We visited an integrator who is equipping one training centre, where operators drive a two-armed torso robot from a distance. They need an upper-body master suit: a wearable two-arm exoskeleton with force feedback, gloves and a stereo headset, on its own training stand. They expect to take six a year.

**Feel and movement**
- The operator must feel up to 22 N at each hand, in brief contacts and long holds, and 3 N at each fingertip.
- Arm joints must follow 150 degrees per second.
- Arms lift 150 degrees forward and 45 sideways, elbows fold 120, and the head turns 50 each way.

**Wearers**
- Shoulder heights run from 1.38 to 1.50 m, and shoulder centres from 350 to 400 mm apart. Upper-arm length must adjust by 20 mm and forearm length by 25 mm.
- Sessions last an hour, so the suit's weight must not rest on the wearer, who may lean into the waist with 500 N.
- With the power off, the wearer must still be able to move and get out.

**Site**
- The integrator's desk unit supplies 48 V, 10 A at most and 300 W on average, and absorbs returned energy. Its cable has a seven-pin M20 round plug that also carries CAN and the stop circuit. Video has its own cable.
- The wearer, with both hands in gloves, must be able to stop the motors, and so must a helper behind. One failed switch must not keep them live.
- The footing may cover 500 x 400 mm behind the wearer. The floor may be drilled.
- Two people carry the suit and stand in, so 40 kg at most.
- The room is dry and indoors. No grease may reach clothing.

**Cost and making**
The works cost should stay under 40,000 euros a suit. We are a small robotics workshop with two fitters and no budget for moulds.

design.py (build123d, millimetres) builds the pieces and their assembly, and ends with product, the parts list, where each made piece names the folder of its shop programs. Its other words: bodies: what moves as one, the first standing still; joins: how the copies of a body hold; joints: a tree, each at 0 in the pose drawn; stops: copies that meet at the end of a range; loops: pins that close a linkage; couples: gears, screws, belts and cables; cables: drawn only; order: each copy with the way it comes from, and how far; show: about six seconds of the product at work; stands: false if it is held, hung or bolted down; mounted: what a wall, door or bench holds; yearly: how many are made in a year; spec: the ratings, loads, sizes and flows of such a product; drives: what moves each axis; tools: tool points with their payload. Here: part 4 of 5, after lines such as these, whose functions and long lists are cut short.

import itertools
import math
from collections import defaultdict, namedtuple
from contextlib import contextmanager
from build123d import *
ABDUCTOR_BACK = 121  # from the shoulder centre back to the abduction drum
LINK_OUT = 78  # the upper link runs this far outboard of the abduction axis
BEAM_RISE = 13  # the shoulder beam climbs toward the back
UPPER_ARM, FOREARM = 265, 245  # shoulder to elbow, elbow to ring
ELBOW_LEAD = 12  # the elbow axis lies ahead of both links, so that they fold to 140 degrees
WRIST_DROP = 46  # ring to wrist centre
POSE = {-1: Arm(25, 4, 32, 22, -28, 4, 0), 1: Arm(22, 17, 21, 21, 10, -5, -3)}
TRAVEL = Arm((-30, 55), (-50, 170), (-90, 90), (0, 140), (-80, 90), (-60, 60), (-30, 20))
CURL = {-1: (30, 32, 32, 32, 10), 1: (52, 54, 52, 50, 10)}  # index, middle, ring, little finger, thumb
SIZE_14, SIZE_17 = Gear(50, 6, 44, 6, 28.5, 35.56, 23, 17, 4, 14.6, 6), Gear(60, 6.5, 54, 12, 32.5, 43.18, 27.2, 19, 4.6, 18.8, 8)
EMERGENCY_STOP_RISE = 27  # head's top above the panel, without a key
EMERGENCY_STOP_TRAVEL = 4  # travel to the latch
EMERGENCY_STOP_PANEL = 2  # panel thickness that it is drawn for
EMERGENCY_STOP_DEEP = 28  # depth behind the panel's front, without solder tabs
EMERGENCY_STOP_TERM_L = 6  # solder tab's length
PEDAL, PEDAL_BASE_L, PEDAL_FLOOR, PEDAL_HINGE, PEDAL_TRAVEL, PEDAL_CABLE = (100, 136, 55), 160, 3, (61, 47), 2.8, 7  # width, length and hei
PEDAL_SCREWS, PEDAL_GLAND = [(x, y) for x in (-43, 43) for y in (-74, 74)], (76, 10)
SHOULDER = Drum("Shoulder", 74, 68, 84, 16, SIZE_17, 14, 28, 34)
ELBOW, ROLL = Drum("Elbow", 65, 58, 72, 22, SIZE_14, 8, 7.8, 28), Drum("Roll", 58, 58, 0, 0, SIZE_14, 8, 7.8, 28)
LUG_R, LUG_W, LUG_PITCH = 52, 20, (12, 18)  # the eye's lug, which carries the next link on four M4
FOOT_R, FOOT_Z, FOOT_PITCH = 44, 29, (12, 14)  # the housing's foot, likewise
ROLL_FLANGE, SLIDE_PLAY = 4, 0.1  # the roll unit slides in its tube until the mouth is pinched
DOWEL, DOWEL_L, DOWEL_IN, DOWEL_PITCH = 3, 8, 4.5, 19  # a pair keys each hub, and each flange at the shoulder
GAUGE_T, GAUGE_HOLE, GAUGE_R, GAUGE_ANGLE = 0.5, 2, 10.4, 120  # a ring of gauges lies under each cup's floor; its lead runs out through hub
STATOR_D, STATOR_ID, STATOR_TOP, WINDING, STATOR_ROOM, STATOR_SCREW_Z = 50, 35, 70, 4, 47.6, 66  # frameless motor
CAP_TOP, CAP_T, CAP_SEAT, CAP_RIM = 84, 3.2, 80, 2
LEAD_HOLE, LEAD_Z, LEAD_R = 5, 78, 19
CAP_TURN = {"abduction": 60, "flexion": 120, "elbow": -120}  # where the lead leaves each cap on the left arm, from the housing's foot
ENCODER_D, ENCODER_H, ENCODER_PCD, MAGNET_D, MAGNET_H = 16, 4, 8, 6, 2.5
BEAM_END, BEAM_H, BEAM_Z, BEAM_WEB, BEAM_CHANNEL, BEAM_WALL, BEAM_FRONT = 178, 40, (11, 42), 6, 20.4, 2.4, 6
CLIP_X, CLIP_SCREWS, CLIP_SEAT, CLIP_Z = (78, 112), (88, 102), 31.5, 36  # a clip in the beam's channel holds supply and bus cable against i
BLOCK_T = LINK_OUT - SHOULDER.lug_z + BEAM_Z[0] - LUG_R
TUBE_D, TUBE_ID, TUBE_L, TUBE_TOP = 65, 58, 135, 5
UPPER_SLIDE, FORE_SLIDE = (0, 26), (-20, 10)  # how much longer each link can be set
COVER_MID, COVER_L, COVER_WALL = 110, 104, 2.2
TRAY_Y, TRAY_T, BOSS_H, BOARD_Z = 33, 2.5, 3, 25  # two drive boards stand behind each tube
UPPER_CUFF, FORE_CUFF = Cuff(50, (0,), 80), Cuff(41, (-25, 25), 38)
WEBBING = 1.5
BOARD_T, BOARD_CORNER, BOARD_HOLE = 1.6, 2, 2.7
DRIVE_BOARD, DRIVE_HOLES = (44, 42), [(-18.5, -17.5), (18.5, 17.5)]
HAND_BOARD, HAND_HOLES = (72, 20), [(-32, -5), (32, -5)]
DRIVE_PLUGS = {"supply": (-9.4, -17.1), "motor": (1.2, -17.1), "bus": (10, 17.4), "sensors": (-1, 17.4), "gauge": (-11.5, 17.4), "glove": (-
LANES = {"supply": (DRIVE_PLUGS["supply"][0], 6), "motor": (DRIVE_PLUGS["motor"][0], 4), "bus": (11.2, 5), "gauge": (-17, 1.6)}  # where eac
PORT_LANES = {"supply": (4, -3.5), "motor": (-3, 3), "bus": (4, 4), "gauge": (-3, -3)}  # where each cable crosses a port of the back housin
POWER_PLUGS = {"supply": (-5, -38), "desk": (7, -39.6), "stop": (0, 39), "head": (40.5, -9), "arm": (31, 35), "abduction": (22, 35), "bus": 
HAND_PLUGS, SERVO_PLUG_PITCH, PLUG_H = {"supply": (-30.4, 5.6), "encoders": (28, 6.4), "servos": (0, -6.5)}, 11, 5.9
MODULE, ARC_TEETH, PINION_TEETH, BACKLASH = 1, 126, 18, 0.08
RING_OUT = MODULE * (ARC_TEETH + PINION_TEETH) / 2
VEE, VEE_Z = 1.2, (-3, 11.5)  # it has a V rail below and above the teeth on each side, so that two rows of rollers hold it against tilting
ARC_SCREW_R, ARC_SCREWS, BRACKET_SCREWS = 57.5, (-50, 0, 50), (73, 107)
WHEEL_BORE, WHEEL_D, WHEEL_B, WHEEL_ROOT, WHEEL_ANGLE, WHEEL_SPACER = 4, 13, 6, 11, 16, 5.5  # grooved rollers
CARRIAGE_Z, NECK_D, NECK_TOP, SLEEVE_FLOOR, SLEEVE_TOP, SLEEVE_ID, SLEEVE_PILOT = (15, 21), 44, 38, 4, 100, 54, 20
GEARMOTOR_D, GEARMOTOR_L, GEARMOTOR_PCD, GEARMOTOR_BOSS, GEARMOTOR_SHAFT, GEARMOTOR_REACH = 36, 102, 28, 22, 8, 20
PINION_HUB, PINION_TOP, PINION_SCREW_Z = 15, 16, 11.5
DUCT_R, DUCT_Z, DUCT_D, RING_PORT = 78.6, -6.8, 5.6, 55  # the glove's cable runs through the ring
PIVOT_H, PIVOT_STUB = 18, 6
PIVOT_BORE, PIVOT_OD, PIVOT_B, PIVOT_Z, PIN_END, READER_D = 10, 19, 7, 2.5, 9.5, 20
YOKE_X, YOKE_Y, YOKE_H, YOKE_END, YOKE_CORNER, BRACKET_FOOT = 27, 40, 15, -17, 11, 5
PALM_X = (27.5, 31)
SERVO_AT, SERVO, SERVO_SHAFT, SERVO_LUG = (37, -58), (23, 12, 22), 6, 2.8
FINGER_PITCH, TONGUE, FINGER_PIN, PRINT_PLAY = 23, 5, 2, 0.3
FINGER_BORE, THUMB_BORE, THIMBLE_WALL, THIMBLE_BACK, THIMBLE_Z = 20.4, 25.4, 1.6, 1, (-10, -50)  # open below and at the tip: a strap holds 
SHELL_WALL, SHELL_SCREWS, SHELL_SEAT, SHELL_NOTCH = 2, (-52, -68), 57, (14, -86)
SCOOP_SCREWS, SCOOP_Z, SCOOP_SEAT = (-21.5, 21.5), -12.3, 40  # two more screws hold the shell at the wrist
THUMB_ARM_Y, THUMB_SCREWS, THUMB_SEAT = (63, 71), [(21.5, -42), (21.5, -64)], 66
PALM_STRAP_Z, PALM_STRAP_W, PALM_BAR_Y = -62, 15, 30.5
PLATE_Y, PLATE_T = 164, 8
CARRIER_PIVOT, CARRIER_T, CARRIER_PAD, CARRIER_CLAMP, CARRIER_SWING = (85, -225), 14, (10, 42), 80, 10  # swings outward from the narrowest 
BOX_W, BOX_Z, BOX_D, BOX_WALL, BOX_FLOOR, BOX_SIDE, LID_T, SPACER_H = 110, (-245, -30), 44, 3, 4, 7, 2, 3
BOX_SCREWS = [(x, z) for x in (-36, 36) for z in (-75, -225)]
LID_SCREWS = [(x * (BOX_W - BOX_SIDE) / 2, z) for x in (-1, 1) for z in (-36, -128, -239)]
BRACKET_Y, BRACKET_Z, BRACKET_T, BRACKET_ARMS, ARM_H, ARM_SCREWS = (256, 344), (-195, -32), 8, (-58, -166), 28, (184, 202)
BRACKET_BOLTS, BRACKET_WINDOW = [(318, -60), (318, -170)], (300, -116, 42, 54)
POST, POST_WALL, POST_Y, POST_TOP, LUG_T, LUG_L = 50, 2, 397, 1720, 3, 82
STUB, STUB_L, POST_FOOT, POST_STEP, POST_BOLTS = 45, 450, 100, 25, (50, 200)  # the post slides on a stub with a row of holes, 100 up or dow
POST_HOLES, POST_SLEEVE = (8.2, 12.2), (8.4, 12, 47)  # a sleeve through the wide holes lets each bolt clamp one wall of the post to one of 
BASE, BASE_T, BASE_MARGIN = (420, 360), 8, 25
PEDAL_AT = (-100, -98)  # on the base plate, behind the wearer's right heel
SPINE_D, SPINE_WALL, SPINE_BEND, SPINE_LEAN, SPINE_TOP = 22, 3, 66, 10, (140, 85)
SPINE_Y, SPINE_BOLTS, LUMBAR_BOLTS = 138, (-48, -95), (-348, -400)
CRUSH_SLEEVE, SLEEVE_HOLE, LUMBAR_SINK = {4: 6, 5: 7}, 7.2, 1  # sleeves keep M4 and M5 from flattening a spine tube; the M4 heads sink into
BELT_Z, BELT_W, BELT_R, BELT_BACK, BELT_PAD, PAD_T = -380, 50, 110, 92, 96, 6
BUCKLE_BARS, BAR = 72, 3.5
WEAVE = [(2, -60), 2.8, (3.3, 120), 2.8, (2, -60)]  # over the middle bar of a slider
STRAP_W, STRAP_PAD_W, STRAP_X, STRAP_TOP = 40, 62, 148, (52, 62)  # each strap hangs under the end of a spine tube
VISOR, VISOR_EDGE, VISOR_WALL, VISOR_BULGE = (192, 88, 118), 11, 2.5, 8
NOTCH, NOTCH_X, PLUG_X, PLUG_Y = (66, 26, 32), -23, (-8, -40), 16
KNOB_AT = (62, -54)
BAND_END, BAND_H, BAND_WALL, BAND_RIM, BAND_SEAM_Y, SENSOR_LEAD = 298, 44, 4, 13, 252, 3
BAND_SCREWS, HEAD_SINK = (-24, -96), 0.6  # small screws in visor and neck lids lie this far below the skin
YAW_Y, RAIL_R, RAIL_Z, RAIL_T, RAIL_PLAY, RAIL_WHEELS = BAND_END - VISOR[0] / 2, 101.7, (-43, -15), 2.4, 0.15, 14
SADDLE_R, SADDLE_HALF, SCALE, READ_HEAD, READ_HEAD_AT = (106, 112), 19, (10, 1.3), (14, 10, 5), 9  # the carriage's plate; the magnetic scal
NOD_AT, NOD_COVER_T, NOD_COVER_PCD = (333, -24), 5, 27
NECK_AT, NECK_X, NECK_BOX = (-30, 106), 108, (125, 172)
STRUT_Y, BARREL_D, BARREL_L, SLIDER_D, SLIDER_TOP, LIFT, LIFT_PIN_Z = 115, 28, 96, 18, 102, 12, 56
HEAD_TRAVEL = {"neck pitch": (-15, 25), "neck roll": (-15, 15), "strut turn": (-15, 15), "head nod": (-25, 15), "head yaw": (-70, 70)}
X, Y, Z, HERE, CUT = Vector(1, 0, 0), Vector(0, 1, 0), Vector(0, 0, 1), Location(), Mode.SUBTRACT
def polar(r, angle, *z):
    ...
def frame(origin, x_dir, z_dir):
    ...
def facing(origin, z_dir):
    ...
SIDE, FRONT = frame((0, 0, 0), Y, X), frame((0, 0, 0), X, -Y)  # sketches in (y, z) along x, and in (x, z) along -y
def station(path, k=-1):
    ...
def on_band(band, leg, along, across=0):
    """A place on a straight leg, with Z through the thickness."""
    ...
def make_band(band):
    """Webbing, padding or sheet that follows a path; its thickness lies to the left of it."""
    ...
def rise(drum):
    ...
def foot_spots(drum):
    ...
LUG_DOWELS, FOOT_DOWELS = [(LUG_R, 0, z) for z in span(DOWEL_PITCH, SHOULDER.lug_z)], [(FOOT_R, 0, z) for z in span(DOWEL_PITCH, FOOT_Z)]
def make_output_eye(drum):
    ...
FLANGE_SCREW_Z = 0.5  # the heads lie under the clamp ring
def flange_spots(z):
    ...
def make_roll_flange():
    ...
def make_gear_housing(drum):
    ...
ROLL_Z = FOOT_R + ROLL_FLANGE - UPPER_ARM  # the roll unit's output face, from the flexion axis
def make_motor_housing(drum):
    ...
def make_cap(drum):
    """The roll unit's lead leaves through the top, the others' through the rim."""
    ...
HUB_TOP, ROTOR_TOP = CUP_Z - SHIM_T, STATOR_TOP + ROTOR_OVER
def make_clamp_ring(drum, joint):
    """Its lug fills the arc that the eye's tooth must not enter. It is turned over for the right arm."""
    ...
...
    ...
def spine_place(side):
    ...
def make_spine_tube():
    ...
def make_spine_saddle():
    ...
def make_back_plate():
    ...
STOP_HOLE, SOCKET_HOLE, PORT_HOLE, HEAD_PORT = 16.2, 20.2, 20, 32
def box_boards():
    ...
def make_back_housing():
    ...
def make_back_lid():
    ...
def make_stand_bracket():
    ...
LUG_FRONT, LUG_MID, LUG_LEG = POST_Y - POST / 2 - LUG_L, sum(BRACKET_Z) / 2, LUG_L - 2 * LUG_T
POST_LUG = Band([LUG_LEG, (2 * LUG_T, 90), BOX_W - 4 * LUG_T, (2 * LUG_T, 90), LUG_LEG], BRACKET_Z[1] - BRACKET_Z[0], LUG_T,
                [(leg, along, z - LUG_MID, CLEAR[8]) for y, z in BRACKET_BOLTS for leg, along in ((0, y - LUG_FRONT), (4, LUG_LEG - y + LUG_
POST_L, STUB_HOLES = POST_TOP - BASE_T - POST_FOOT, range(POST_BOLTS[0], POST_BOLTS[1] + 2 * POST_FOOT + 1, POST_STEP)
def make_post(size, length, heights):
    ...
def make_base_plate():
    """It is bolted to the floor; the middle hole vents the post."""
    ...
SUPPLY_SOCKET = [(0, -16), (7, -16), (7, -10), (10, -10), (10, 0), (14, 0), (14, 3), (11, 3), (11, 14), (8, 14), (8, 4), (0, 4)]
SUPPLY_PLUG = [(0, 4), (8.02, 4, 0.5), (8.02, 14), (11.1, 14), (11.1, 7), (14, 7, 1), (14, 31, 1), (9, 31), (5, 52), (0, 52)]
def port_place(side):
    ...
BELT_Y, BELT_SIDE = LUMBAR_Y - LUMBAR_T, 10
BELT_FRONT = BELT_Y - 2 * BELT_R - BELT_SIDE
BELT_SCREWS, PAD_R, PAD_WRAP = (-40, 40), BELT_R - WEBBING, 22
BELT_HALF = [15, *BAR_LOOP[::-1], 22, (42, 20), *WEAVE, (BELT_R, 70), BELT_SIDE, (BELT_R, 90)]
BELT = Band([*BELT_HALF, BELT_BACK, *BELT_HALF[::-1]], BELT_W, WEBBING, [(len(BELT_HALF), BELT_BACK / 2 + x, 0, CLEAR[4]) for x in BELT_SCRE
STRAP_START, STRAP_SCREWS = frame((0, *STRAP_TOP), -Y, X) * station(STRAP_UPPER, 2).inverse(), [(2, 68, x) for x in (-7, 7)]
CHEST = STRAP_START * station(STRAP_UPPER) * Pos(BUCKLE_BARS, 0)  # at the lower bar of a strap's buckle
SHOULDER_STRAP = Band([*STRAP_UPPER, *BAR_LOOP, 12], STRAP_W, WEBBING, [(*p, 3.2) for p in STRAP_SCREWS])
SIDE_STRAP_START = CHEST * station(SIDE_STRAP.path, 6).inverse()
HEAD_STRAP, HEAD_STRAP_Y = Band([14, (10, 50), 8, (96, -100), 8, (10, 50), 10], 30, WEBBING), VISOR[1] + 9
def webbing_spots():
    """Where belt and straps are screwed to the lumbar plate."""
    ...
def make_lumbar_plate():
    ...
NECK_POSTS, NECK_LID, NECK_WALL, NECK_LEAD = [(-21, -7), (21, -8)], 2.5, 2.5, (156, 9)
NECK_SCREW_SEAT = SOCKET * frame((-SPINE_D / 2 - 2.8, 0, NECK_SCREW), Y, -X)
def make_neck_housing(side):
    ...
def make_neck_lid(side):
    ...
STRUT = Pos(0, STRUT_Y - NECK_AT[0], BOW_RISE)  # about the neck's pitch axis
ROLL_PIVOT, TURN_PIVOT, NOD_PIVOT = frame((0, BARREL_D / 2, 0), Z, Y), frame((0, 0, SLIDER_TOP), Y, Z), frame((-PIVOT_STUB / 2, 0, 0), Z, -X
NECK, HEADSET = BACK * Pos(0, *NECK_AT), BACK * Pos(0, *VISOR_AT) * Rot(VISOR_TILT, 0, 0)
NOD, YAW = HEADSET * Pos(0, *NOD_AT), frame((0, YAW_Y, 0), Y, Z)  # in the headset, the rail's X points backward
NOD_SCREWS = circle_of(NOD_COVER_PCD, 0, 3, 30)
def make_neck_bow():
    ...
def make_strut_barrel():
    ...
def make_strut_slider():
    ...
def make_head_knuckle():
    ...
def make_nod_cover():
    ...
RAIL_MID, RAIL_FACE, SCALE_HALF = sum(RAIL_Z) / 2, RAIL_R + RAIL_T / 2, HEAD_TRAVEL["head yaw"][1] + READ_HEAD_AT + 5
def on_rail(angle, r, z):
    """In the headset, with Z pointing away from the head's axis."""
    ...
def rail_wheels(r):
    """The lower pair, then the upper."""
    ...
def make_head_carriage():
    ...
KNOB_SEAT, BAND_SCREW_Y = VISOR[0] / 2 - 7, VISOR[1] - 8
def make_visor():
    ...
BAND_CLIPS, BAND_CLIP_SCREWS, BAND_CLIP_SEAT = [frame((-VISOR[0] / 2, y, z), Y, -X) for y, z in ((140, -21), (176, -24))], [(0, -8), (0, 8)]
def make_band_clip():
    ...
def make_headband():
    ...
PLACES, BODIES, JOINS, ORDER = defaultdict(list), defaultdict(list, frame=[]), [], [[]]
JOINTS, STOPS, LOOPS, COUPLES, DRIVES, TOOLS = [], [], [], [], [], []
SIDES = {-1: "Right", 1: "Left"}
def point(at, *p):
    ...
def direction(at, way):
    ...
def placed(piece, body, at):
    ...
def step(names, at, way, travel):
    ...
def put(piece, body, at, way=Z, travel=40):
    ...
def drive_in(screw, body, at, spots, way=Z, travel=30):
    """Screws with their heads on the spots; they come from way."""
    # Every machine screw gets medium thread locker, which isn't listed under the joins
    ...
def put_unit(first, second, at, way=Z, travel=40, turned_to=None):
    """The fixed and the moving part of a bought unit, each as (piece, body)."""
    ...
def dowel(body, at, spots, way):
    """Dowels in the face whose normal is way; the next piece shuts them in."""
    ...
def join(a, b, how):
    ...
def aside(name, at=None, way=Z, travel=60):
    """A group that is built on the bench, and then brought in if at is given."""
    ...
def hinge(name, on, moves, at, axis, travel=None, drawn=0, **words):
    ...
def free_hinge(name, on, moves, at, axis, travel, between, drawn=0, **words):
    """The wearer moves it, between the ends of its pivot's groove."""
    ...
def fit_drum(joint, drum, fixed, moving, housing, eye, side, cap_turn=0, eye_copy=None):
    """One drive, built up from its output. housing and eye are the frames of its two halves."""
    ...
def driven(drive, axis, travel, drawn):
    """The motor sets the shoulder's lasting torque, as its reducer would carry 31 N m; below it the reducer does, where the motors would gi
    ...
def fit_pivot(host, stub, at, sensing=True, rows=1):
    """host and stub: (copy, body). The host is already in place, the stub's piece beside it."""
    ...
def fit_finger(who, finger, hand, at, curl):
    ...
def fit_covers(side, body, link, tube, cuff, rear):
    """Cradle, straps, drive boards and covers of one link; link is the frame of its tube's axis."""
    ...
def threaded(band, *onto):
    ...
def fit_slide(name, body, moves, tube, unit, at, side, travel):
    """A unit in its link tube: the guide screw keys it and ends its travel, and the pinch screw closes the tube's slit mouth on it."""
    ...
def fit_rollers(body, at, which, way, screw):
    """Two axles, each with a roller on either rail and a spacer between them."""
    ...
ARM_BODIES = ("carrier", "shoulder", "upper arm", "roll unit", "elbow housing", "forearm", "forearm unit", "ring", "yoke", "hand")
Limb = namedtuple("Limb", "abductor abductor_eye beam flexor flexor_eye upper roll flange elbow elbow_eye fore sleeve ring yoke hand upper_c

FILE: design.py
def fit_arm(side):
    who, a = SIDES[side].lower(), POSE[side]
    carrier, shoulder, upper, roll_unit, elbow, fore, fore_unit, ring, yoke, hand = [f"{who} {body}" for body in ARM_BODIES]
    at1 = shoulder_base(side) * Rot(0, -a.abduction, 0)
    at2 = at1 * Pos(LINK_OUT, 0, 0) * Rot(-side * a.flexion, 0, 0)
    at3 = at2 * Rot(0, 0, -side * a.rotation) * Pos(0, -side * ELBOW_LEAD, -UPPER_ARM)
    at4 = at3 * Rot(-side * a.elbow, 0, 0) * Pos(ELBOW.lug_z - FOOT_Z, side * ELBOW_LEAD, 0)
    sleeve = at4 * Pos(0, 0, -FOREARM)
    at5 = sleeve * Pos(-RING_OUT, 0, 0) * Rot(0, 0, -side * a.forearm)
    at6 = at5 * Pos(0, 0, -WRIST_DROP) * Rot(0, a.wrist, 0)
    at7 = at6 * Rot(-side * a.deviation, 0, 0)
    abductor_eye = at1 * frame((0, side * ABDUCTOR_BACK, 0), X, Y * side)
    flexor = at1 * frame((LINK_OUT - SHOULDER.lug_z, 0, 0), (0, side * math.cos(math.radians(BEAM_RISE)), math.sin(math.radians(BEAM_RISE))), X)
    flexor_eye = at2 * frame((-SHOULDER.lug_z, 0, 0), -Z, X)
    roll, flange = at2 * Pos(0, 0, ROLL_Z), at3 * frame((0, side * ELBOW_LEAD, ROLL_Z + UPPER_ARM), Y * -side, Z)
    elbow_at, elbow_eye = at3 * frame((-FOOT_Z, 0, 0), Z, X), at4 * frame((-ELBOW.lug_z, -side * ELBOW_LEAD, 0), -Z, X)
    upper_tube, fore_tube = at2 * Pos(0, 0, -LUG_R), at4 * Pos(0, 0, -LUG_R)

    with aside(f"{who} shoulder", abductor_place(side), -X, 60):
        with aside(f"{who} abduction drum", abductor_eye):
            a1 = fit_drum(f"{who} abduction", SHOULDER, carrier, shoulder, abductor_place(side), abductor_eye, side, side * CAP_TURN["abduction"])
        dowel(carrier, abductor_place(side), FOOT_DOWELS, X)
        dowel(shoulder, abductor_eye, LUG_DOWELS, X)
        spacer = at1 * Pos(LUG_R, side * (ABDUCTOR_BACK + SHOULDER.lug_z), 0) * SIDE
        put(f"{SIDES[side]} shoulder block", shoulder, spacer)
        drive_in("Cap screw M4x16", shoulder, spacer, [(*p, BLOCK_SEAT) for p in block_spots(side)[0]])
        with aside(f"{who} flexion unit", flexor):
            a2 = fit_drum(f"{who} flexion", SHOULDER, shoulder, upper, flexor, flexor_eye, side, side * CAP_TURN["flexion"])
            dowel(shoulder, flexor, FOOT_DOWELS, X)
            put("Shoulder beam", shoulder, flexor, X, 20)
            drive_in("Cap screw M4x12", shoulder, flexor, [(x + BEAM_FRONT, y, z) for x, y, z in foot_spots(SHOULDER)], X)
        drive_in("Cap screw M3x12", shoulder, spacer, [(*p, BLOCK_T + BEAM_WEB) for p in block_spots(side)[1]])
        put("Cable clip", shoulder, flexor if side > 0 else flexor * Pos(sum(CLIP_X), 0) * Rot(0, 0, 180))
        drive_in("Cap screw M3x20", shoulder, flexor, [(x, 0, CLIP_SEAT) for x in CLIP_SCREWS], Z, 36)
    drive_in("Cap screw M4x16", carrier, carrier_place(side), carrier_spots(side), -Y, 24)
    top_tube = put("Link tube", upper, upper_tube, -Z, 20)
    drive_in("Cap screw M4x12", upper, upper_tube, tube_spots(0, -TUBE_TOP), -Z, 145)

    with aside(f"{who} elbow unit", roll, -Z, 70):
        with aside(f"{who} elbow drum", elbow_at):
            a4 = fit_drum(f"{who} elbow", ELBOW, elbow, fore, elbow_at, elbow_eye, side, side * CAP_TURN["elbow"])
        flange_copy = put("Roll flange", elbow, flange, Z, 20)
        drive_in("Cap screw M4x10", elbow, flange, flange_spots(FLANGE_SCREW_Z))
        a3 = fit_drum(f"{who} arm rotation", ROLL, roll_unit, elbow, roll * Rot(0, 0, -90 * side), flange, side, 0, flange_copy)
    fit_slide(f"{who} upper arm length", upper, roll_unit, top_tube, a3.motor_housing, upper_tube, side, UPPER_SLIDE)
    low_tube = put("Link tube", fore, fore_tube, -Z, 20)
    drive_in("Cap screw M4x12", fore, fore_tube, tube_spots(-side * ELBOW_LEAD, -TUBE_TOP), -Z, 145)
    upper_cover = fit_covers(side, upper, at2, top_tube, UPPER_CUFF, f"{SIDES[side]} upper rear cover")
    fore_cover = fit_covers(side, fore, at4, low_tube, FORE_CUFF, "Forearm rear cover")

    pinion_body, reduction = f"{who} pinion", ARC_TEETH / PINION_TEETH
    pinion_at = sleeve * Rot(0, 0, 180 / PINION_TEETH + side * a.forearm * reduction)
    with aside(f"{who} forearm unit", sleeve, -Z, 95):
        cylinder = put("Forearm sleeve", fore_unit, sleeve * Rot(0, 0, 90 * side))
        case, shaft = put_unit(("Forearm gear motor", fore_unit), ("Forearm gear motor shaft", pinion_body), sleeve * Pos(0, 0, GEARMOTOR_Z), Z, 105, pinion_at * Pos(0, 0, GEARMOTOR_Z))
        put("Ring carriage", fore_unit, sleeve, -Z, 25)
        drive_in("Cap screw M3x12", fore_unit, sleeve, gearmotor_spots(CARRIAGE_SEAT), -Z, 25)
        pinion = put("Pinion", pinion_body, pinion_at, -Z, 20)
        drive_in("Set screw M3x4", pinion_body, pinion_at, [(GEARMOTOR_SHAFT / 2 + 3, 0, PINION_SCREW_Z)], X, 6)
        fit_rollers(fore_unit, sleeve, slice(2, 4), -Z, "Button screw M4x25")
        arc = placed("Toothed arc", ring, at5)
        step([arc], sleeve, -X, 30)
        fit_rollers(fore_unit, sleeve, slice(0, 2), -X, "Button screw M4x30")
        drive_in("Thin nut M4", fore_unit, sleeve, wheel_spots(CARRIAGE_Z[1])[:2], Z, 6)
        with aside(f"{who} ring shell", at5, -Z, 30):
            put("Ring plate", ring, at5 * Pos(0, 0, RING_BOTTOM))
            put("Ring shell", ring, at5, Z, 10)
            for spots, screw in ((ring_screws()[:2], "Button screw M3x20"), (ring_screws()[2:], "Button screw M3x10")):
                drive_in(screw, ring, at5, spots, Z, 30)
        drive_in("Button screw M3x10", ring, at5, arc_spots(RING_BOTTOM, ARC_SCREWS), -Z, 16)
    fit_slide(f"{who} forearm length", fore, fore_unit, low_tube, cylinder, fore_tube, side, FORE_SLIDE)

    centre, stop_pins = at5 * Pos(0, 0, -WRIST_DROP), []
    with aside(f"{who} wrist", at5, -Z, 20):
        arch = put("Wrist yoke", yoke, at6)
        for pivot in YOKE_PIVOTS:
            for spot in STOP_PINS:
                join(pin := put("Dowel 3x8", yoke, at6 * pivot * Pos(Vector(spot) - Z * DOWEL_IN), Z, 12), arch, "press")
            stop_pins.append(pin)
        for turn in (0, 180):
            at = at6 * Rot(0, 0, turn) * FLEX_PIVOT
            put("Pivot spacer", yoke, at, Z, 10)
            bracket = put("Wrist bracket", ring, centre * Rot(0, 0, turn), Y, 10)
            fit_pivot((bracket, ring), (arch, yoke), at, turn == 90 - 90 * side)
    drive_in("Cap screw M3x16", ring, at5, arc_spots(RING_BOTTOM - BRACKET_FOOT, (*BRACKET_SCREWS, *[-b for b in BRACKET_SCREWS])), -Z, 60)
    put("Pivot spacer", yoke, at6 * DEVIATION_PIVOT, Z, 10)
    with aside(f"{who} glove", at7, X, 70):
        plate = put(f"{SIDES[side]} hand plate", hand, at7)
        for k in (1, 2, 0, 3):
            fit_finger(who, fingers(side)[k], hand, at7, CURL[side][k])
        put("Hand board", hand, at7 * HAND_BOARD_PLACE, Z, 20)
        drive_in("Tapping screw 2.2x6.5", hand, at7 * HAND_BOARD_PLACE, [(*p, BOARD_T) for p in HAND_HOLES], Z, 14)
    fit_pivot((plate, hand), (arch, yoke), at6 * DEVIATION_PIVOT, rows=2)
    put(f"{SIDES[side]} hand shell", hand, at7, X, 35)
    drive_in("Tapping screw 2.2x6.5", hand, at7, [(SHELL_SEAT + 2, 0, z) for z in SHELL_SCREWS] + [(SCOOP_SEAT + 2, y, SCOOP_Z) for y in SCOOP_SCREWS], X, 16)
    threaded(placed("Palm strap", hand, at7 * frame((PALM_X[0], 26, PALM_STRAP_Z), Y, Z)), plate)
    with aside(f"{who} thumb unit", at7, Y * -side, 30):
        put(f"{SIDES[side]} thumb base", hand, at7)
        fit_finger(who, thumb(side)[0], hand, at7 * thumb(side)[1], CURL[side][4])
    drive_in("Tapping screw 2.9x9.5", hand, at7, [(x, -side * THUMB_SEAT, z) for x, z in THUMB_SCREWS], Y * -side, 18)

    driven(a1, Z * -side, TRAVEL.abduction, a.abduction)
    driven(a2, Z * -side, TRAVEL.flexion, a.flexion)
    driven(a3, Z * -side, TRAVEL.rotation, a.rotation)
    driven(a4, Z * -side, TRAVEL.elbow, a.elbow)
    hinge(f"{who} forearm rotation", fore_unit, ring, at5 * Pos(0, 0, sum(VEE_Z) / 2), Z * -side, TRAVEL.forearm, a.forearm)
    hinge(f"{who} pinion", fore_unit, pinion_body, sleeve * Pos(0, 0, GEARMOTOR_Z), Z * -side)
    COUPLES.append({"follows": f"{who} pinion", "drive": f"{who} forearm rotation", "ratio": -reduction, "between": [pinion, arc]})
    DRIVES.append({"joint": f"{who} forearm rotation", "by": [case, shaft], "rated": 3.8, "peak": 7, "speed": 240, "brake": False})
    free_hinge(f"{who} wrist flexion", ring, yoke, at6, Y, TRAVEL.wrist, [stop_pins[1], bracket], a.wrist)
    free_hinge(f"{who} wrist deviation", yoke, hand, at6 * Pos(YOKE_X, 0, 0), X * -side, TRAVEL.deviation, [plate, stop_pins[2]], a.deviation)
    TOOLS.append({"on": plate, "at": point(at7, PALM_X[0], 0, PALM_STRAP_Z), "payload_kg": 2.2})
    return Limb(abductor_place(side), abductor_eye, at1, flexor, flexor_eye, at2, roll, flange, elbow_at, elbow_eye, at4, sleeve, at5, at6, at7, upper_cover, fore_cover)


def fit_back():
    base = put("Base plate", "frame", Pos(0, POST_Y, 0))
    join(put("Post stub", "frame", Pos((POST - STUB) / 2 - POST_WALL, POST_Y, BASE_T)), base, "weld")  # MIG fillets
    with aside("post", HERE, Z, STUB_L):
        post = put("Post", "frame", Pos(0, POST_Y, BASE_T + POST_FOOT))
        join(put("Post lug", "frame", BACK * frame((BOX_W / 2, LUG_FRONT, LUG_MID), Y, Z), -X), post, "weld")
    clamped = POST / 2 - 2 * POST_WALL
    for name, x, way in (("Post sleeve", clamped, -X), ("Cap screw M8x60", POST / 2, X), ("Nut M8", clamped - POST_SLEEVE[2], -X)):
        drive_in(name, "frame", Pos(0, POST_Y, BASE_T + POST_FOOT), [(x, 0, z) for z in POST_BOLTS], way, 70)
    put_unit(("Stop pedal base", "frame"), ("Stop pedal", "stop pedal"), PEDAL_PLACE)
    drive_in("Cap screw M4x10", "frame", PEDAL_PLACE, [(*p, PEDAL_FLOOR) for p in PEDAL_SCREWS])
    hinge("stop pedal", "frame", "stop pedal", PEDAL_PLACE * Pos(0, *PEDAL_HINGE), X, (0, PEDAL_TRAVEL))
    join(put("Post plug", "frame", Pos(0, POST_Y, POST_TOP)), post, "press")
    for side in SIDES:
        put("Stand bracket", "frame", BACK * SIDE * Pos(0, 0, side * (BOX_W + BRACKET_T) / 2 - BRACKET_T / 2), Z * side)
        drive_in("Cap screw M8x20", "frame", BACK, [(side * (BOX_W / 2 + BRACKET_T), *p) for p in BRACKET_BOLTS], X * side)
        drive_in("Nut M8", "frame", BACK, [(side * (BOX_W / 2 - LUG_T), *p) for p in BRACKET_BOLTS], X * -side, 15)
    with aside("back unit", HERE, -Y, 60):
        put("Back plate", "frame", PLATE_PLACE)
        housing = put("Back housing", "frame", BOX_PLACE)
        for name, at in (*[("Port grommet", port_place(side)) for side in SIDES], ("Lead grommet", BOX_PLACE * facing((-HEAD_PORT, BOX_Z[1], BOX_D / 2), Y))):
            join(put(name, "frame", at, Z, 10), housing, "press")
        drive_in("Cap screw M4x10", "frame", BOX_PLACE, [(*p, BOX_FLOOR) for p in BOX_SCREWS], Z, 55)
        for name, at, spots in box_boards():
            drive_in("Board spacer", "frame", BOX_PLACE * at, [(*p, -SPACER_H) for p in spots], Z, 50)
            put(name, "frame", BOX_PLACE * at, Z, 50)
            drive_in("Cap screw M2.5x8", "frame", BOX_PLACE * at, [(*p, BOARD_T) for p in spots], Z, 50)
        put_unit(("Stop button body", "frame"), ("Stop button head", "stop button"), STOP_PLACE, Z, 20)
        put("Stop button nut", "frame", STOP_PLACE * Pos(0, 0, EMERGENCY_STOP_PANEL - BOX_WALL), -Z, 10)
        put("Stop button contacts", "frame", STOP_PLACE, -Z, 6)
        put("Supply socket", "frame", SOCKET_PLACE, Z, 40)
        put("Supply socket nut", "frame", SOCKET_PLACE * Pos(0, 0, -BOX_WALL - 4), -Z, 14)
        put("Back lid", "frame", BOX_PLACE * Pos(0, 0, BOX_D))
        drive_in("Button screw M3x8", "frame", BOX_PLACE, [(*p, BOX_D + LID_T) for p in LID_SCREWS])
    for side in SIDES:
        drive_in("Cap screw M5x14", "frame", BACK, [(side * (BOX_W / 2 + BRACKET_T), y, z) for y in ARM_SCREWS for z in BRACKET_ARMS], X * side)
    JOINTS.append({"name": "stop button", "type": "slide", "on": "frame", "moves": "stop button", "at": point(STOP_PLACE, 0, 0, EMERGENCY_STOP_RISE), "axis": [0, 0, -1], "range": [0, EMERGENCY_STOP_TRAVEL]})
    join(put("Supply plug", "frame", SOCKET_PLACE, Z, 20), "Supply socket-1", "press")  # it is held by its coupling ring
    for side, who in SIDES.items():
        body, at = f"{who.lower()} carrier", carrier_place(side)
        carrier = put(f"{who} shoulder carrier", body, at)
        put("Shoulder screw", "frame", at)
        drive_in("Thin nut M6", "frame", at, [(0, 0, -PLATE_T)], -Z, 10)  # locks the screw that the carrier swings on
        step([placed("Thick washer M6", "frame", at * Pos(*clamp_spot(side), CARRIER_T))], at, Z, 10)
        screw, = drive_in("Cap screw M6x25", "frame", at, [(*clamp_spot(side), CARRIER_T + 3)])
        name = f"{who.lower()} shoulder width"
        hinge(name, "frame", body, at, Z * -side, (0, CARRIER_SWING), holds_by=["Back plate-1", carrier])
        STOPS.extend({"joint": name, "at": a, "between": [carrier, screw]} for a in (0, CARRIER_SWING))
    for side in SIDES:
        step([placed("Spine saddle", "frame", BACK * frame((side * spine_x(z), PLATE_Y, z), spine_up(side), -Y)) for z in SPINE_BOLTS], HERE, -Y, 20)
        tube, = step([placed("Spine tube", "frame", spine_place(side))], HERE, -Y, 40)
        join(put("Spine plug", "frame", spine_place(side) * facing((0, 0, 0), -X), Z, 12), tube, "press")
        for name in ("Crush sleeve M5", "Cap screw M5x45"):
            drive_in(name, "frame", BACK, [(side * spine_x(z), SPINE_Y - SPINE_D / 2, z) for z in SPINE_BOLTS], -Y, 55)
    put("Lumbar plate", "frame", BACK * Pos(0, LUMBAR_Y) * FRONT)
    for name in ("Crush sleeve M4", "Cap screw M4x25"):
        drive_in(name, "frame", BACK, [(side * spine_x(z), LUMBAR_Y + SPINE_D - LUMBAR_SINK, z) for side in SIDES for z in LUMBAR_BOLTS], Y, 35)


STOP_PLACE, SOCKET_PLACE = BOX_PLACE * facing((0, BOX_Z[1], BOX_D / 2), Y), BOX_PLACE * facing((0, BOX_Z[0], BOX_D / 2 + 2), -Y)
PEDAL_PLACE = Pos(0, POST_Y, BASE_T) * Pos(*PEDAL_AT)


def fit_rail_wheel(at, way):
    roller = put("Ring roller", "carriage", at, way, 15)
    drive_in("Button screw M4x16", "carriage", at, [(0, 0, -WHEEL_B / 2)], -Z, 24)
    drive_in("Thin nut M4", "carriage", at, [(0, 0, SADDLE_R[1] - RAIL_R)], Z, 8)
    return roller


def fit_head():
    strut, housings = NECK * STRUT, {}
    with aside("head linkage", HERE, -Y, 60):
        with aside("strut", HERE):
            slider = put("Strut slider", "slider", strut)
            knuckle = put("Head knuckle", "knuckle", strut)
            fit_pivot((knuckle, "knuckle"), (slider, "slider"), strut * TURN_PIVOT)
            barrel = put("Strut barrel", "strut", strut, -Z, 90)
            pin = put("Knurled pin 3x26", "strut", strut * facing((-13, 0, LIFT_PIN_Z), X), Z, 30)
            join(pin, barrel, "press")
        bow = put("Neck bow", "bow", NECK, Y, 10)
        fit_pivot((bow, "bow"), (barrel, "strut"), strut * ROLL_PIVOT)
        for side, who in SIDES.items():
            housings[side] = put(f"{who} neck housing", "frame", NECK, X * side, 15)
            fit_pivot((housings[side], "frame"), (bow, "bow"), NECK * frame((side * NECK_X, 0, 0), Y, X * side), side > 0)
            put(f"{who} neck lid", "frame", NECK, X * side, 10)
            drive_in("Tapping screw 2.2x6.5", "frame", NECK, [(side * (NECK_BOX[1] - HEAD_SINK), *p) for p in NECK_POSTS], X * side, 12)
    for side in SIDES:
        seat = NECK_SCREW_SEAT.position
        drive_in("Tapping screw 2.9x9.5", "frame", NECK, [(side * seat.X, seat.Y, seat.Z)], -spine_up(side), 14)
    with aside("headset", HERE, X, 10):
        put("Visor", "head", HEADSET)
        display = put("Display unit", "head", HEADSET, Y, 90)
        for side in SIDES:
            drive_in("Visor knob", "head", HEADSET, [(side * KNOB_SEAT, *KNOB_AT)], X * side, 26)
        band = put("Headband", "head", HEADSET, Y, 30)
        for side in SIDES:
            drive_in("Tapping screw 2.2x6.5", "head", HEADSET, [(side * (VISOR[0] / 2 - HEAD_SINK), BAND_SCREW_Y, z) for z in BAND_SCREWS], X * side, 12)
        for name, x in zip(("Video plug", "Sensor plug"), PLUG_X):
            join(put(name, "head", HEADSET * Pos(x, PLUG_Y, -NOTCH[2]), Z, 45), display, "press")  # plugged in by hand
        threaded(placed("Head strap", "head", HEADSET * frame((0, HEAD_STRAP_Y, 0), Y, X)), band)
        for clip in BAND_CLIPS:
            put("Band clip", "head", HEADSET * clip, Z, 10)
            drive_in("Tapping screw 2.2x6.5", "head", HEADSET * clip, [(*spot, BAND_CLIP_SEAT) for spot in BAND_CLIP_SCREWS], Z, 12)
        join(put("Yaw scale", "head", HEADSET, Y, 15), band, "glue")
        with aside("head carriage", HEADSET, Z, 25):  # it hangs by its upper rollers while the lower are put in
            carriage = put("Head carriage", "carriage", HEADSET)
            join(put("Yaw read head", "carriage", HEADSET * on_rail(READ_HEAD_AT, RAIL_FACE + SCALE[1] + 0.6, RAIL_MID), Z, 15), carriage, "glue")
            rollers = [fit_rail_wheel(HEADSET * at, -Z) for at in rail_wheels(RAIL_R)[1]]
        for at in rail_wheels(RAIL_R)[0]:
            fit_rail_wheel(HEADSET * at, -Y)
    fit_pivot((knuckle, "knuckle"), (carriage, "carriage"), NOD * NOD_PIVOT)
    put("Nod cover", "knuckle", NOD * NOD_PIVOT * Pos(0, 0, PIVOT_H), Z, 10)
    drive_in("Tapping screw 2.2x6.5", "knuckle", NOD * NOD_PIVOT * Pos(0, 0, PIVOT_H + 2), NOD_SCREWS, Z, 14)
    for name, on, moves, at, axis, between in (("neck pitch", "frame", "bow", NECK, X, [bow, housings[1]]), ("neck roll", "bow", "strut", strut * ROLL_PIVOT, Z, [barrel, bow]),
                                               ("strut turn", "slider", "knuckle", strut * TURN_PIVOT, Z, [knuckle, slider]), ("head nod", "knuckle", "carriage", NOD, X, [carriage, knuckle])):
        free_hinge(name, on, moves, at, axis, HEAD_TRAVEL[name], between)
    JOINTS.insert(-2, {"name": "head lift", "type": "slide", "on": "strut", "moves": "slider", "at": point(strut, 0, 0, LIFT_PIN_Z), "axis": [0, 0, 1], "range": [-LIFT, LIFT], "holds_by": "hand"})  # it follows the head, and has no encoder
    STOPS.extend({"joint": "head lift", "at": a, "between": [slider, pin]} for a in (-LIFT, LIFT))
    hinge("head yaw", "carriage", "head", HEADSET * YAW * Pos(0, 0, RAIL_MID), Z, HEAD_TRAVEL["head yaw"], holds_by="hand")
    STOPS.extend({"joint": "head yaw", "at": a, "between": [band, roller]} for a, roller in zip(HEAD_TRAVEL["head yaw"], rollers[::-1]))


def fit_harness():
    waist, lanes = BACK * Pos(0, 0, BELT_Z), [BACK * Pos(side * STRAP_X, 0) for side in SIDES]
    start = waist * Pos(BELT_BACK / 2, BELT_Y) * Rot(0, 0, 180) * station(BELT_HALF).inverse()
    put("Belt buckle", "frame", waist * Pos(0, BELT_FRONT - 0.05) * FRONT)
    for first in (k for k in range(len(BELT.path)) if BELT.path[k:k + len(WEAVE)] == WEAVE):
        put("Belt slider", "frame", start * station(BELT.path, first) * Pos(station(WEAVE).position / 2) * FRONT)
    belt = threaded(placed("Waist belt", "frame", start))
    for lane in lanes:
        buckle = put("Strap buckle", "frame", lane * CHEST * frame((-BUCKLE_BARS / 2, -0.05, 0), -X, -Y))
        join(strap := threaded(placed("Shoulder strap", "frame", lane * STRAP_START)), buckle, "tie")  # a stitched loop round the buckle's bar
        join(threaded(placed("Side strap", "frame", lane * SIDE_STRAP_START)), buckle, "tie")  # held by the buckle's sliding bar
        for name, under in (("Large washer M3", 0), ("Tapping screw 2.9x9.5", 0.8)):
            drive_in(name, "frame", lane, [(STRAP_START * on_band(SHOULDER_STRAP, *p) * Pos(0, 0, WEBBING + under)).position for p in STRAP_SCREWS], -Z, 14)
        join(threaded(placed("Shoulder pad", "frame", lane * STRAP_START * Pos(0, WEBBING))), strap, "glue")
    drive_in("Washer M4", "frame", BACK, [(x, BELT_Y - WEBBING, z) for x, z in webbing_spots()], -Y, 8)
    drive_in("Button screw M4x6", "frame", BACK, [(x, BELT_Y - WEBBING - 0.8, z) for x, z in webbing_spots()], -Y, 10)
    join(threaded(placed("Waist pad", "frame", waist * Pos(BELT_BACK / 2, BELT_FRONT + BELT_R) * Rot(0, 0, -PAD_WRAP) * Pos(PAD_R, -PAD_T) * Rot(0, 0, 90))), belt, "glue")


fit_back()
LIMBS = {side: fit_arm(side) for side in SIDES}
fit_head()
fit_harness()


# ======================================================================== cables
CREAM = "#e9e3d2 plastic"
BUS, SUPPLY, LEAD, WIRE = [(LANES[name][1], finish) for name, finish in (("bus", "#6f95e8 plastic"), ("supply", CREAM), ("motor", CREAM), ("gauge", CREAM))]
GLOVE_CABLE, VIDEO, MAINS = (BUS[0], CREAM), (6, "black rubber"), (8, "black rubber")
# Bus and supply pass behind the elbow in loops that pay out as it folds, as the arm turns and as the link is set longer; they end in the inboard and in the outboard lane
ELBOW_LOOPS = [(51, 50, 54), (26, 68, 61), (5, 110, 38), (-37, 120, 18)], [(55, 49, 35), (17, 61, 67), (-9, 114, 37), (-40, 107, 27)]
CABLES = []


def on(body, at, *stations):
    """Stations of a cable on one body: x, y, z, and its heading where that is given."""
    return [(body, Vector(point(at, *s[:3])), Vector(direction(at, s[3])) if len(s) > 3 else None) for s in stations]


def cable(kind, *runs):
    way = [station for run in runs for station in run]
    chords = [(b[1] - a[1]).normalized() for a, b in zip(way, way[1:])]
    free = [chords[0], *[a + b for a, b in zip(chords, chords[1:])], chords[-1]]
    CABLES.append({"d": kind[0], "finish": kind[1], "through": [[body, list(at), list((f if given is None else given).normalized())] for (body, at, given), f in zip(way, free)]})


def into_cap(body, housing, drum, turn):
    return on(body, housing * Pos(0, 0, rise(drum)) * Rot(0, 0, turn), (drum.motor / 2 + 8, 0, LEAD_Z, -X), (ENCODER_D / 2, 0, LEAD_Z, -X))


def from_gauge(body, eye, drum, side):
    """Down the hole in hub and eye, where it is potted in silicone against grease and chafing, and out under the cover."""
    down = on(body, eye, (*polar(GAUGE_R, GAUGE_ANGLE, HUB_TOP - 1), -Z), (*polar(GAUGE_R, GAUGE_ANGLE, 1 if drum.cover else -ROLL_FLANGE - 1), -Z))
    return down + (on(body, eye, (*polar(6, GAUGE_ANGLE - 30, -2.4), Vector(polar(1, 20 * side)))) + on(body, eye * Rot(0, 0, side * COVER_NOTCH), (drum.body / 2 - 11, 0, -1.7, X), (drum.cover / 2 + 3, 0, -1.7, X)) if drum.cover else [])


def plug(body, board, spot, heading):
    return on(body, board, (*spot, BOARD_T + PLUG_H, heading))


def power_plug(name, heading, side=-1):
    x, y = POWER_PLUGS[name]
    return plug("frame", BOX_PLACE * box_boards()[-1][1], (-side * x, y), heading)


def servo_lead(across, *runs):
    for k, colour in enumerate(("brown", "red", "orange")):
        cable((1.1, f"{colour} plastic"), [(body, at + across * 1.1 * (k - 1), heading) for run in runs for body, at, heading in run])

def wire_arm(side, limb):
    who = SIDES[side].lower()
    carrier, shoulder, upper, roll_unit, elbow, fore, fore_unit, ring, _, hand = [f"{who} {body}" for body in ARM_BODIES]
    back, out, abduction_board = Y * side, X * side, BOX_PLACE * box_boards()[side < 0][1]
    links = {upper: limb.upper_cover, fore: limb.fore_cover}

    def port(name):
        """Out of the back housing's side."""
        return on("frame", port_place(side), (*PORT_LANES[name], -BOX_SIDE - 2, Z), (*PORT_LANES[name], 6, Z))

    def backward(run):
        return [(body, at, heading if heading is None else -heading) for body, at, heading in run[::-1]]

    def board(link, end):
        """The board at the upper (end = 1) or lower end of a link; its +Y points to the link's middle."""
        return links[link] * tray_boards()[side * end < 0]

    def way_in(link, end, name):
        """Through the comb at that end of the cover, to a plug; thin cables pass beside the power terminals."""
        (x, _), at, spot = LANES[name], board(link, end), DRIVE_PLUGS[name]
        comb = on(link, at, (x, BOARD_Z - COVER_L / 2 - 3, COMB_H, Y), (x, -DRIVE_BOARD[1] / 2, COMB_H, Y))
        return comb + (plug(link, at, (x, -8), Y) + plug(link, at, spot, Y) if spot[1] > 0 else on(link, at, (*spot, COMB_H, Y)))

    def through_tray(link):
        """Into the link's tube, and up in an arch that pays out when the link is set longer"""
        axis = -TRAY_Y - TRAY_T - BOSS_H
        return plug(link, board(link, -1), DRIVE_PLUGS["motor"], Y + Z) + on(link, board(link, -1), (0, 12, 12, Y), (0, BOARD_Z, -BOSS_H, -Z), (0, BOARD_Z, axis + TUBE_ID / 2 - 3, -Z), (0, BOARD_Z + 16, axis, -Z))

    for kind, name, outlet, lift in ((BUS, "bus", "bus", 0), (SUPPLY, "supply", "arm", 8)):
        cable(kind, power_plug(outlet, Y + Z, side), port(name), on(carrier, limb.abductor, (52 + lift, side * 30, 92), (46 + lift, -side * 22, 82, Vector(-0.3, -side, -0.5))),
              on(shoulder, limb.flexor, (164 - 3 * lift, -side * (66 + lift), 50, Vector(-0.2, side, 0.3)), (160 - 1.5 * lift, -side * 24, 54), (130, side * clip_lane(name) / 2, 45), *[(x, side * clip_lane(name), CLIP_Z, -X) for x in (CLIP_X[1] + 2, CLIP_X[0])],
                 (66, side * clip_lane(name) * 0.7, 44), (52, side * (15 - 1.8 * lift), 56), (38, side * (36 - lift), 72 + lift), (4, side * (42 + lift), 90 + lift), (-36 - lift, side * 12, 94 + lift, Y * -side)),
              on(upper, limb.upper, (66 + lift, -side * 8, -44, Vector(-0.5, side, -0.4)), (30 + lift, side * (42 + lift), -30 + lift, Vector(-1, side * 0.4, -0.3))), way_in(upper, 1, name))
        cable(kind, backward(way_in(upper, -1, name)), on(elbow, limb.elbow, *[(x, -side * y, z) for x, y, z in ELBOW_LOOPS[side * LANES[name][0] > 0]]), way_in(fore, 1, name))
        cable(kind, power_plug("bus" if kind is BUS else "abduction", Y + Z, side), plug("frame", abduction_board, DRIVE_PLUGS[name], Y - Z))
        for link in links:  # from board to board
            cable(kind, plug(link, board(link, 1), DRIVE_PLUGS[name], Y + Z * 0.2), on(link, board(link, 1), (0, BOARD_Z, 15)), plug(link, board(link, -1), DRIVE_PLUGS[name], -Y - Z))
    cable(LEAD, plug("frame", abduction_board, DRIVE_PLUGS["motor"], Y + Z), port("motor"), on(carrier, limb.abductor, (14, side * 120, LEAD_Z + rise(SHOULDER))), into_cap(carrier, limb.abductor, SHOULDER, side * CAP_TURN["abduction"]))
    # The flexion lead goes half a turn round its drum, under it and up the front: it unwinds as the arm rises, and its arch pays out as the arm swings back
    wrap = [polar(r, side * angle, z) for r, angle, z in ((42, 208, 42), (48, 168, 42), (63, 140, 46), (69, 127, 63), (59, 121, 77))]
    cable(LEAD, backward(way_in(upper, 1, "motor")), on(upper, limb.upper, (10, side * 24, -36, Vector(0.65, -side, 0.1)), (22, 0, -41, Vector(0.25, -side, -0.1))),
          on(shoulder, limb.flexor, *wrap), into_cap(shoulder, limb.flexor, SHOULDER, side * CAP_TURN["flexion"]))
    cable(LEAD, through_tray(upper), on(roll_unit, limb.roll * Rot(0, 0, -90 * side), (LEAD_R, 0, CAP_TOP + 3, -Z), (LEAD_R, 0, STATOR_TOP + WINDING, -Z)))
    # The elbow lead lies in a loop behind its drum, which pays out as the forearm folds
    cable(LEAD, backward(way_in(fore, 1, "motor")), on(fore, limb.fore, (0, side * 56, -31, Vector(0, side, 0.7)), (3, side * 78, -12, Vector(0.5, side, 0.8))),
          on(elbow, limb.elbow, *[polar(r, -side * angle, z) for r, angle, z in ((100, 110, 44), (91, 112, 67), (66, 118, 77))]), into_cap(elbow, limb.elbow, ELBOW, side * CAP_TURN["elbow"]))
    cable(LEAD, through_tray(fore), on(fore_unit, limb.sleeve, (0, -side * (GEARMOTOR_D / 2 - 6), GEARMOTOR_Z + GEARMOTOR_L, -Z)))
    cable(WIRE, from_gauge(shoulder, limb.abductor_eye, SHOULDER, side), on(carrier, limb.abductor, (78, -side * 45, 30, Z), (62, -side * 12, 84), (66, side * 50, 90)), backward(port("gauge")),
          plug("frame", abduction_board, DRIVE_PLUGS["gauge"], -Z))
    cable(WIRE, from_gauge(upper, limb.flexor_eye, SHOULDER, side), way_in(upper, 1, "gauge"))
    cable(WIRE, from_gauge(elbow, limb.flange, ROLL, side), on(elbow, limb.flange, (-21, 14, -25), (-56, 20, -15), (-65, 17, 13)), way_in(upper, -1, "gauge"))
    cable(WIRE, from_gauge(fore, limb.elbow_eye, ELBOW, side), way_in(fore, 1, "gauge"))
    duct = [(*polar(DUCT_R, side * a, DUCT_Z), Vector(polar(1, side * (a - 90)))) for a in (36, 0, -36)]
    glove, across = limb.hand * HAND_BOARD_PLACE, Vector(direction(limb.hand, Y))
    crossing = on(hand, glove, (28, -1, 9.5, -X), (-18, -1, 9.5, -X)) if side < 0 else []
    cable((2.4, CREAM), plug(fore, board(fore, -1), DRIVE_PLUGS["glove"], -Y + Z), on(fore, board(fore, -1), (-4, 9, 9.5, X)), plug(fore, board(fore, -1), DRIVE_PLUGS["bus"], X + Y))  # the fused 48 V pair, which joins the glove's cable
    cable(GLOVE_CABLE, backward(way_in(fore, -1, "bus")), on(fore_unit, limb.sleeve, (-21, side * 56, 47)), on(ring, limb.ring, (-8, side * 100, 36), (0, side * 122, 1)),
          on(ring, limb.ring * ring_port(side), (0, 0, 20, -Z), (0, 0, 10, -Z)), on(ring, limb.ring, *duct), on(ring, limb.ring * ring_port(-side), (0, 0, 10, Z), (0, 0, 20, Z)), on(ring, limb.ring, (26, -side * 126, -25)),
          on(hand, limb.hand, (31, -side * 114, -19), (PALM_X[1] + 6.5, -side * 58, -24, back), (PALM_X[1] + 6.5, -side * 43, -24, back)), crossing, plug(hand, glove, HAND_PLUGS["supply"], Y * 0.5 + out))
    for finger in fingers(side):
        y, k = servo_place(finger).position.Y + 3 * finger.way, finger.way * (1 + (abs(finger.y) > FINGER_PITCH))
        servo_lead(across, on(hand, limb.hand, (SERVO_AT[0] + 4, y, SERVO_AT[1] + SERVO[0] - SERVO_SHAFT, Z)), plug(hand, glove, (k * SERVO_PLUG_PITCH, HAND_PLUGS["servos"][1] + 2), X * -finger.way - Z * 0.3))
    servo_lead(across, on(hand, limb.hand * thumb(side)[1] * servo_place(thumb(side)[0]), (SERVO[0] - SERVO_SHAFT, -side * 4, -4, X)),
               on(hand, limb.hand, (-82, -side * 58, 22), (-66, -side * 76, -8), (-24, -side * 75, -36, X), (22, -side * 78, -30), (37, -side * 58, -31.5, back), (38, -side * 42, -31.5, back)),
               on(hand, glove, (-side * 16, -3, 11)), plug(hand, glove, HAND_PLUGS["servos"], -Z))
    encoders = plug(hand, glove, HAND_PLUGS["encoders"], X - Z * 0.3)
    cable(WIRE, on(ring, limb.ring * Pos(0, 0, -WRIST_DROP), (0, side * (YOKE_Y + READER_Z + ENCODER_H), 0, back), (20, side * 66, -2)), on(hand, limb.hand, (38, side * 40, 10), (37.5, side * 29, -6, -Z), (38, side * 29, -13, -Z)),
          on(hand, glove, (side * 20 + 4, 2.5, 9.5, X - Y * 0.5)), encoders)
    cable(WIRE, on(hand, limb.hand, (YOKE_X + READER_Z + PIVOT_B + ENCODER_H, 0, 0, X), (57, 9, -4), (51, 13, -11), (42, 13, -12, -X), (39.5, 15, -17), (42, 21, -20)), encoders)


def wire_head():
    """One chain of leads runs from encoder to encoder, and on to the headset; its last loop is long enough for the head to turn."""
    strut, half, face, lead, (x, z) = NECK * STRUT, VISOR[0] / 2, READER_Z + ENCODER_H, (SENSOR_LEAD, CREAM), NECK_LEAD
    cable(VIDEO, on("frame", HERE, (-250, 560, 3, -Y), (-245, 420, 60)), on("frame", BACK, (-190, 300, -600), (-150, 222, -40), (-150, 170, 70), (-158, 70, 112), (-158, 10, 134), (-140, -40, 136), (-114, -14, 134)),
          on("bow", NECK, (-100, 58, 19, Y), (-72, 155, 22), (-44, 223, 14), (-34, 247, 52)), on("strut", strut, (-30, 40, 66)), on("carriage", HEADSET, (-54, NOD_AT[0] - 8, -58)),
          on("head", HEADSET, (-half - 34, 246, -62), (-half - 14, 150, -40, -Y), (-half - 40, 84, -32), (-176, 40, -16), (-140, 18, 18), (-60, PLUG_Y, 30), (PLUG_X[0], PLUG_Y, 23 - NOTCH[2], -Z)))
    trunk = power_plug("head", Y + Z) + on("frame", BACK, (-12, PLATE_Y + PLATE_T + 34, -132), (20, PLATE_Y + PLATE_T + 30, -70, Z), (HEAD_PORT, PLATE_Y + PLATE_T + BOX_D / 2, BOX_Z[1] - 8, Z), (HEAD_PORT, PLATE_Y + PLATE_T + BOX_D / 2, BOX_Z[1] + 6, Z), (96, 168, 60))
    cable(LEAD, trunk, on("frame", BACK, (150, 110, 104)), on("frame", NECK, (x, 42, z, -Y), (x, 16, z, -Y), (NECK_X + face, 0, 0, -X)))
    cable(lead, on("frame", NECK, (NECK_X + face, 3, 0, X), (x - 12, 6, z - 2), (x - 2, 26, z + 2, Y), (128, 58, 24)), on("bow", NECK, (100, 90, 22, Y), (56, 180, 26), (14, 201, 2)), on("bow", strut * ROLL_PIVOT, (0, 0, face, -Z)))
    cable(lead, on("bow", strut * ROLL_PIVOT, (4, 0, face, Z)), on("strut", strut, (12, 46, 46), (10, 30, 92)), on("knuckle", strut * TURN_PIVOT, (26, -6, face + 14), (0, 0, face, -Z)))
    cable(lead, on("knuckle", strut * TURN_PIVOT, (4, 4, face, Z), (12, 16, face + 14)), on("knuckle", NOD * NOD_PIVOT, (0, 26, PIVOT_H + 2, -Y), (0, 16, PIVOT_H + 1.7, -Y), (0, 2, face + 1.5, -Y)))
    reader = HEADSET * on_rail(READ_HEAD_AT, RAIL_FACE + SCALE[1] + 0.6 + READ_HEAD[2], RAIL_MID)
    cable(lead, on("knuckle", strut * TURN_PIVOT, (4, -4, face, Z), (6, 8, face + 44), (-12, 32, face + 50)), on("carriage", reader, (16, -4, 15), (4, -2, 0, -Z)))
    clips = [station for clip in BAND_CLIPS[::-1] for station in on("head", HEADSET * clip, (10, 0, SENSOR_LEAD / 2, -X), (-10, 0, SENSOR_LEAD / 2, -X))]
    cable(lead, on("carriage", reader, (4, 2, 0, Z + X), (17, 14, 13)), on("carriage", HEADSET, (-46, 328, 36), (-84, 298, 58)), on("head", HEADSET, (-half - 28, 248, 32), (-half - 16, 204, -14)), clips,
          on("head", HEADSET, (-half - 5, 96, 0), (-66, 40, 12), (PLUG_X[1], PLUG_Y, 17 - NOTCH[2], -Z)))


def wire_back():
    cable(MAINS, on("frame", SOCKET_PLACE, (0, 0, SUPPLY_PLUG[-1][1], Z), (0, 0, 200, Z)), on("frame", HERE, (-60, 215, 400), (-130, 200, 40), (-260, 190, 4, -X)))
    board, (x, y) = BOX_PLACE * box_boards()[-1][1], POWER_PLUGS["supply"]
    cable((PEDAL_CABLE, "grey rubber"), on("frame", PEDAL_PLACE, (0, *PEDAL_GLAND, Y)), on("frame", HERE, (-102, 427, 14), (-66, 437, 60), (-29, POST_Y + 16, 260, Z), (-29, POST_Y - 16, 820, Z), (-24, 310, 1010), (-10, 230, 1040)),
          on("frame", SOCKET_PLACE, (-4, 6, 90), (-2, 2, SUPPLY_PLUG[-1][1], -Z)))  # it joins the supply cable in the plug
    for pin, finish, spot in ((-4, "red plastic", (x - 5, y)), (0, "black plastic", (x, y)), (4, BUS[1], POWER_PLUGS["desk"])):  # the last carries CAN and the stop loop
        cable((2.6, finish), on("frame", SOCKET_PLACE, (0, pin, SUPPLY_SOCKET[0][1], -Z)), plug("frame", board, spot, Y - Z))
    for pin in (-4.4, 4.4):
        cable((2, "red plastic"), on("frame", STOP_PLACE, (0, pin, -EMERGENCY_STOP_DEEP - EMERGENCY_STOP_TERM_L, -Z)), on("frame", board, (pin / 2, 70, 20, -Y)), plug("frame", board, (pin / 2, POWER_PLUGS["stop"][1]), -Z))


for arm_side, arm_limb in LIMBS.items():
    wire_arm(arm_side, arm_limb)
wire_head()
wire_back()


def copies(name, piece):
    return [at * piece for at in PLACES[name]]


if __name__ == "__main__":
    assembly = Compound(children=[
        *copies("Shoulder eye", make_output_eye(SHOULDER)),  # Shoulder eye
        *copies("Shoulder gear housing", make_gear_housing(SHOULDER)),  # Shoulder gear housing
        *copies("Shoulder cap", make_cap(SHOULDER)),  # Shoulder cap
        *copies("Shoulder drum cover", make_drum_cover(SHOULDER)),  # Shoulder drum cover
        *copies("Elbow eye", make_output_eye(ELBOW)),  # Elbow eye
        *copies("Elbow gear housing", make_gear_housing(ELBOW)),  # Elbow gear housing
        *copies("Elbow cap", make_cap(ELBOW)),  # Elbow cap
        *copies("Elbow drum cover", make_drum_cover(ELBOW)),  # Elbow drum cover
        *copies("Roll flange", make_roll_flange()),  # Roll flange
        *copies("Roll gear housing", make_gear_housing(ROLL)),  # Roll gear housing
        *copies("Roll cap", make_cap(ROLL)),  # Roll cap
        *copies("Shoulder motor housing", make_motor_housing(SHOULDER)),  # Shoulder motor housing
        *copies("Slim motor housing", make_motor_housing(ELBOW)),  # Slim motor housing
        *copies("Roll motor housing", make_motor_housing(ROLL)),  # Roll motor housing
        *copies("Abduction clamp ring", make_clamp_ring(SHOULDER, "abduction")),  # Abduction clamp ring
        *copies("Flexion clamp ring", make_clamp_ring(SHOULDER, "flexion")),  # Flexion clamp ring
        *copies("Elbow clamp ring", make_clamp_ring(ELBOW, "elbow")),  # Elbow clamp ring
        *copies("Roll clamp ring", make_roll_clamp_ring()),  # Roll clamp ring
        *copies("Output hub", make_output_hub(ELBOW)),  # Output hub
        *copies("Shoulder output hub", make_output_hub(SHOULDER)),  # Shoulder output hub
        *copies("Rotor hub", make_rotor_hub()),  # Rotor hub
        *copies("Shoulder beam", make_shoulder_beam()),  # Shoulder beam
        *copies("Link tube", make_link_tube()),  # Link tube
        *copies("Forearm sleeve", make_forearm_sleeve()),  # Forearm sleeve
        *copies("Ring carriage", make_carriage()),  # Ring carriage
        *copies("Cup washer", make_cup_washer(SIZE_14)),  # Cup washer
        *copies("Shoulder cup washer", make_cup_washer(SIZE_17)),  # Shoulder cup washer
        *copies("Rotor shaft", make_rotor_shaft(SIZE_14)),  # Rotor shaft
        *copies("Shoulder rotor shaft", make_rotor_shaft(SIZE_17)),  # Shoulder rotor shaft
        *copies("Encoder rod", make_encoder_rod(ELBOW)),  # Encoder rod
        *copies("Shoulder encoder rod", make_encoder_rod(SHOULDER)),  # Shoulder encoder rod
        *copies("Pivot pin", make_pivot_pin()),  # Pivot pin
        *copies("Glove axle", make_glove_axle()),  # Glove axle
        *copies("Pinion", make_pinion()),  # Pinion
        *copies("Toothed arc", make_toothed_arc()),  # Toothed arc
        *copies("Back plate", make_back_plate()),  # Back plate
        *copies("Back housing", make_back_housing()),  # Back housing
        *copies("Stand bracket", make_stand_bracket()),  # Stand bracket
        *copies("Spine tube", make_spine_tube()),  # Spine tube
        *copies("Back lid", make_back_lid()),  # Back lid
        *copies("Lumbar plate", make_lumbar_plate()),  # Lumbar plate
        *copies("Ring plate", make_ring_plate()),  # Ring plate
        *copies("Base plate", make_base_plate()),  # Base plate
        *copies("Post", make_post(POST, POST_L, POST_BOLTS)),  # Post
        *copies("Post stub", make_post(STUB, STUB_L, STUB_HOLES)),  # Post stub
        *copies("Post lug", make_band(POST_LUG)),  # Post lug
        *copies("Right shoulder block", make_shoulder_block(-1)),  # Right shoulder block
        *copies("Right shoulder carrier", make_shoulder_carrier(-1)),  # Right shoulder carrier
        *copies("Right upper rear cover", make_rear_cover(-1)),  # Right upper rear cover
        *copies("Right hand plate", make_hand_plate(-1)),  # Right hand plate
        *copies("Right hand shell", make_hand_shell(-1)),  # Right hand shell
        *copies("Right thumb base", make_thumb_base(-1)),  # Right thumb base
        *copies("Right neck housing", make_neck_housing(-1)),  # Right neck housing
        *copies("Right neck lid", make_neck_lid(-1)),  # Right neck lid
        *copies("Left shoulder block", make_shoulder_block(1)),  # Left shoulder block
        *copies("Left shoulder carrier", make_shoulder_carrier(1)),  # Left shoulder carrier
        *copies("Left upper rear cover", make_rear_cover(1)),  # Left upper rear cover
        *copies("Left hand plate", make_hand_plate(1)),  # Left hand plate
        *copies("Left hand shell", make_hand_shell(1)),  # Left hand shell
        *copies("Left thumb base", make_thumb_base(1)),  # Left thumb base
        *copies("Left neck housing", make_neck_housing(1)),  # Left neck housing
        *copies("Left neck lid", make_neck_lid(1)),  # Left neck lid
        *copies("Forearm rear cover", make_rear_cover()),  # Forearm rear cover
        *copies("Upper arm cradle", make_cuff_cradle(UPPER_CUFF)),  # Upper arm cradle
        *copies("Forearm cradle", make_cuff_cradle(FORE_CUFF)),  # Forearm cradle
        *copies("Front cover", make_front_cover()),  # Front cover
        *copies("Cable clip", make_cable_clip()),  # Cable clip
        *copies("Ring shell", make_ring_shell()),  # Ring shell
        *copies("Wrist yoke", make_wrist_yoke()),  # Wrist yoke
        *copies("Neck bow", make_neck_bow()),  # Neck bow
        *copies("Head knuckle", make_head_knuckle()),  # Head knuckle
        *copies("Nod cover", make_nod_cover()),  # Nod cover
        *copies("Head carriage", make_head_carriage()),  # Head carriage
        *copies("Visor", make_visor()),  # Visor
        *copies("Headband", make_headband()),  # Headband
        *copies("Band clip", make_band_clip()),  # Band clip
        *copies("Thimble", make_thimble(FINGER_BORE)),  # Thimble
        *copies("Thumb thimble", make_thimble(THUMB_BORE)),  # Thumb thimble
        *copies("Finger crank", make_finger_crank()),  # Finger crank
        *copies("Finger link", make_finger_link()),  # Finger link
        *copies("Strut slider", make_strut_slider()),  # Strut slider
        *copies("Strut barrel", make_strut_barrel()),  # Strut barrel
        *copies("Wrist bracket", make_wrist_bracket()),  # Wrist bracket
        *copies("Spine saddle", make_spine_saddle()),  # Spine saddle
        *copies("Upper arm strap", make_band(cuff_band(UPPER_CUFF))),  # Upper arm strap
        *copies("Forearm strap", make_band(cuff_band(FORE_CUFF))),  # Forearm strap
        *copies("Waist belt", make_band(BELT)),  # Waist belt
        *copies("Shoulder strap", make_band(SHOULDER_STRAP)),  # Shoulder strap
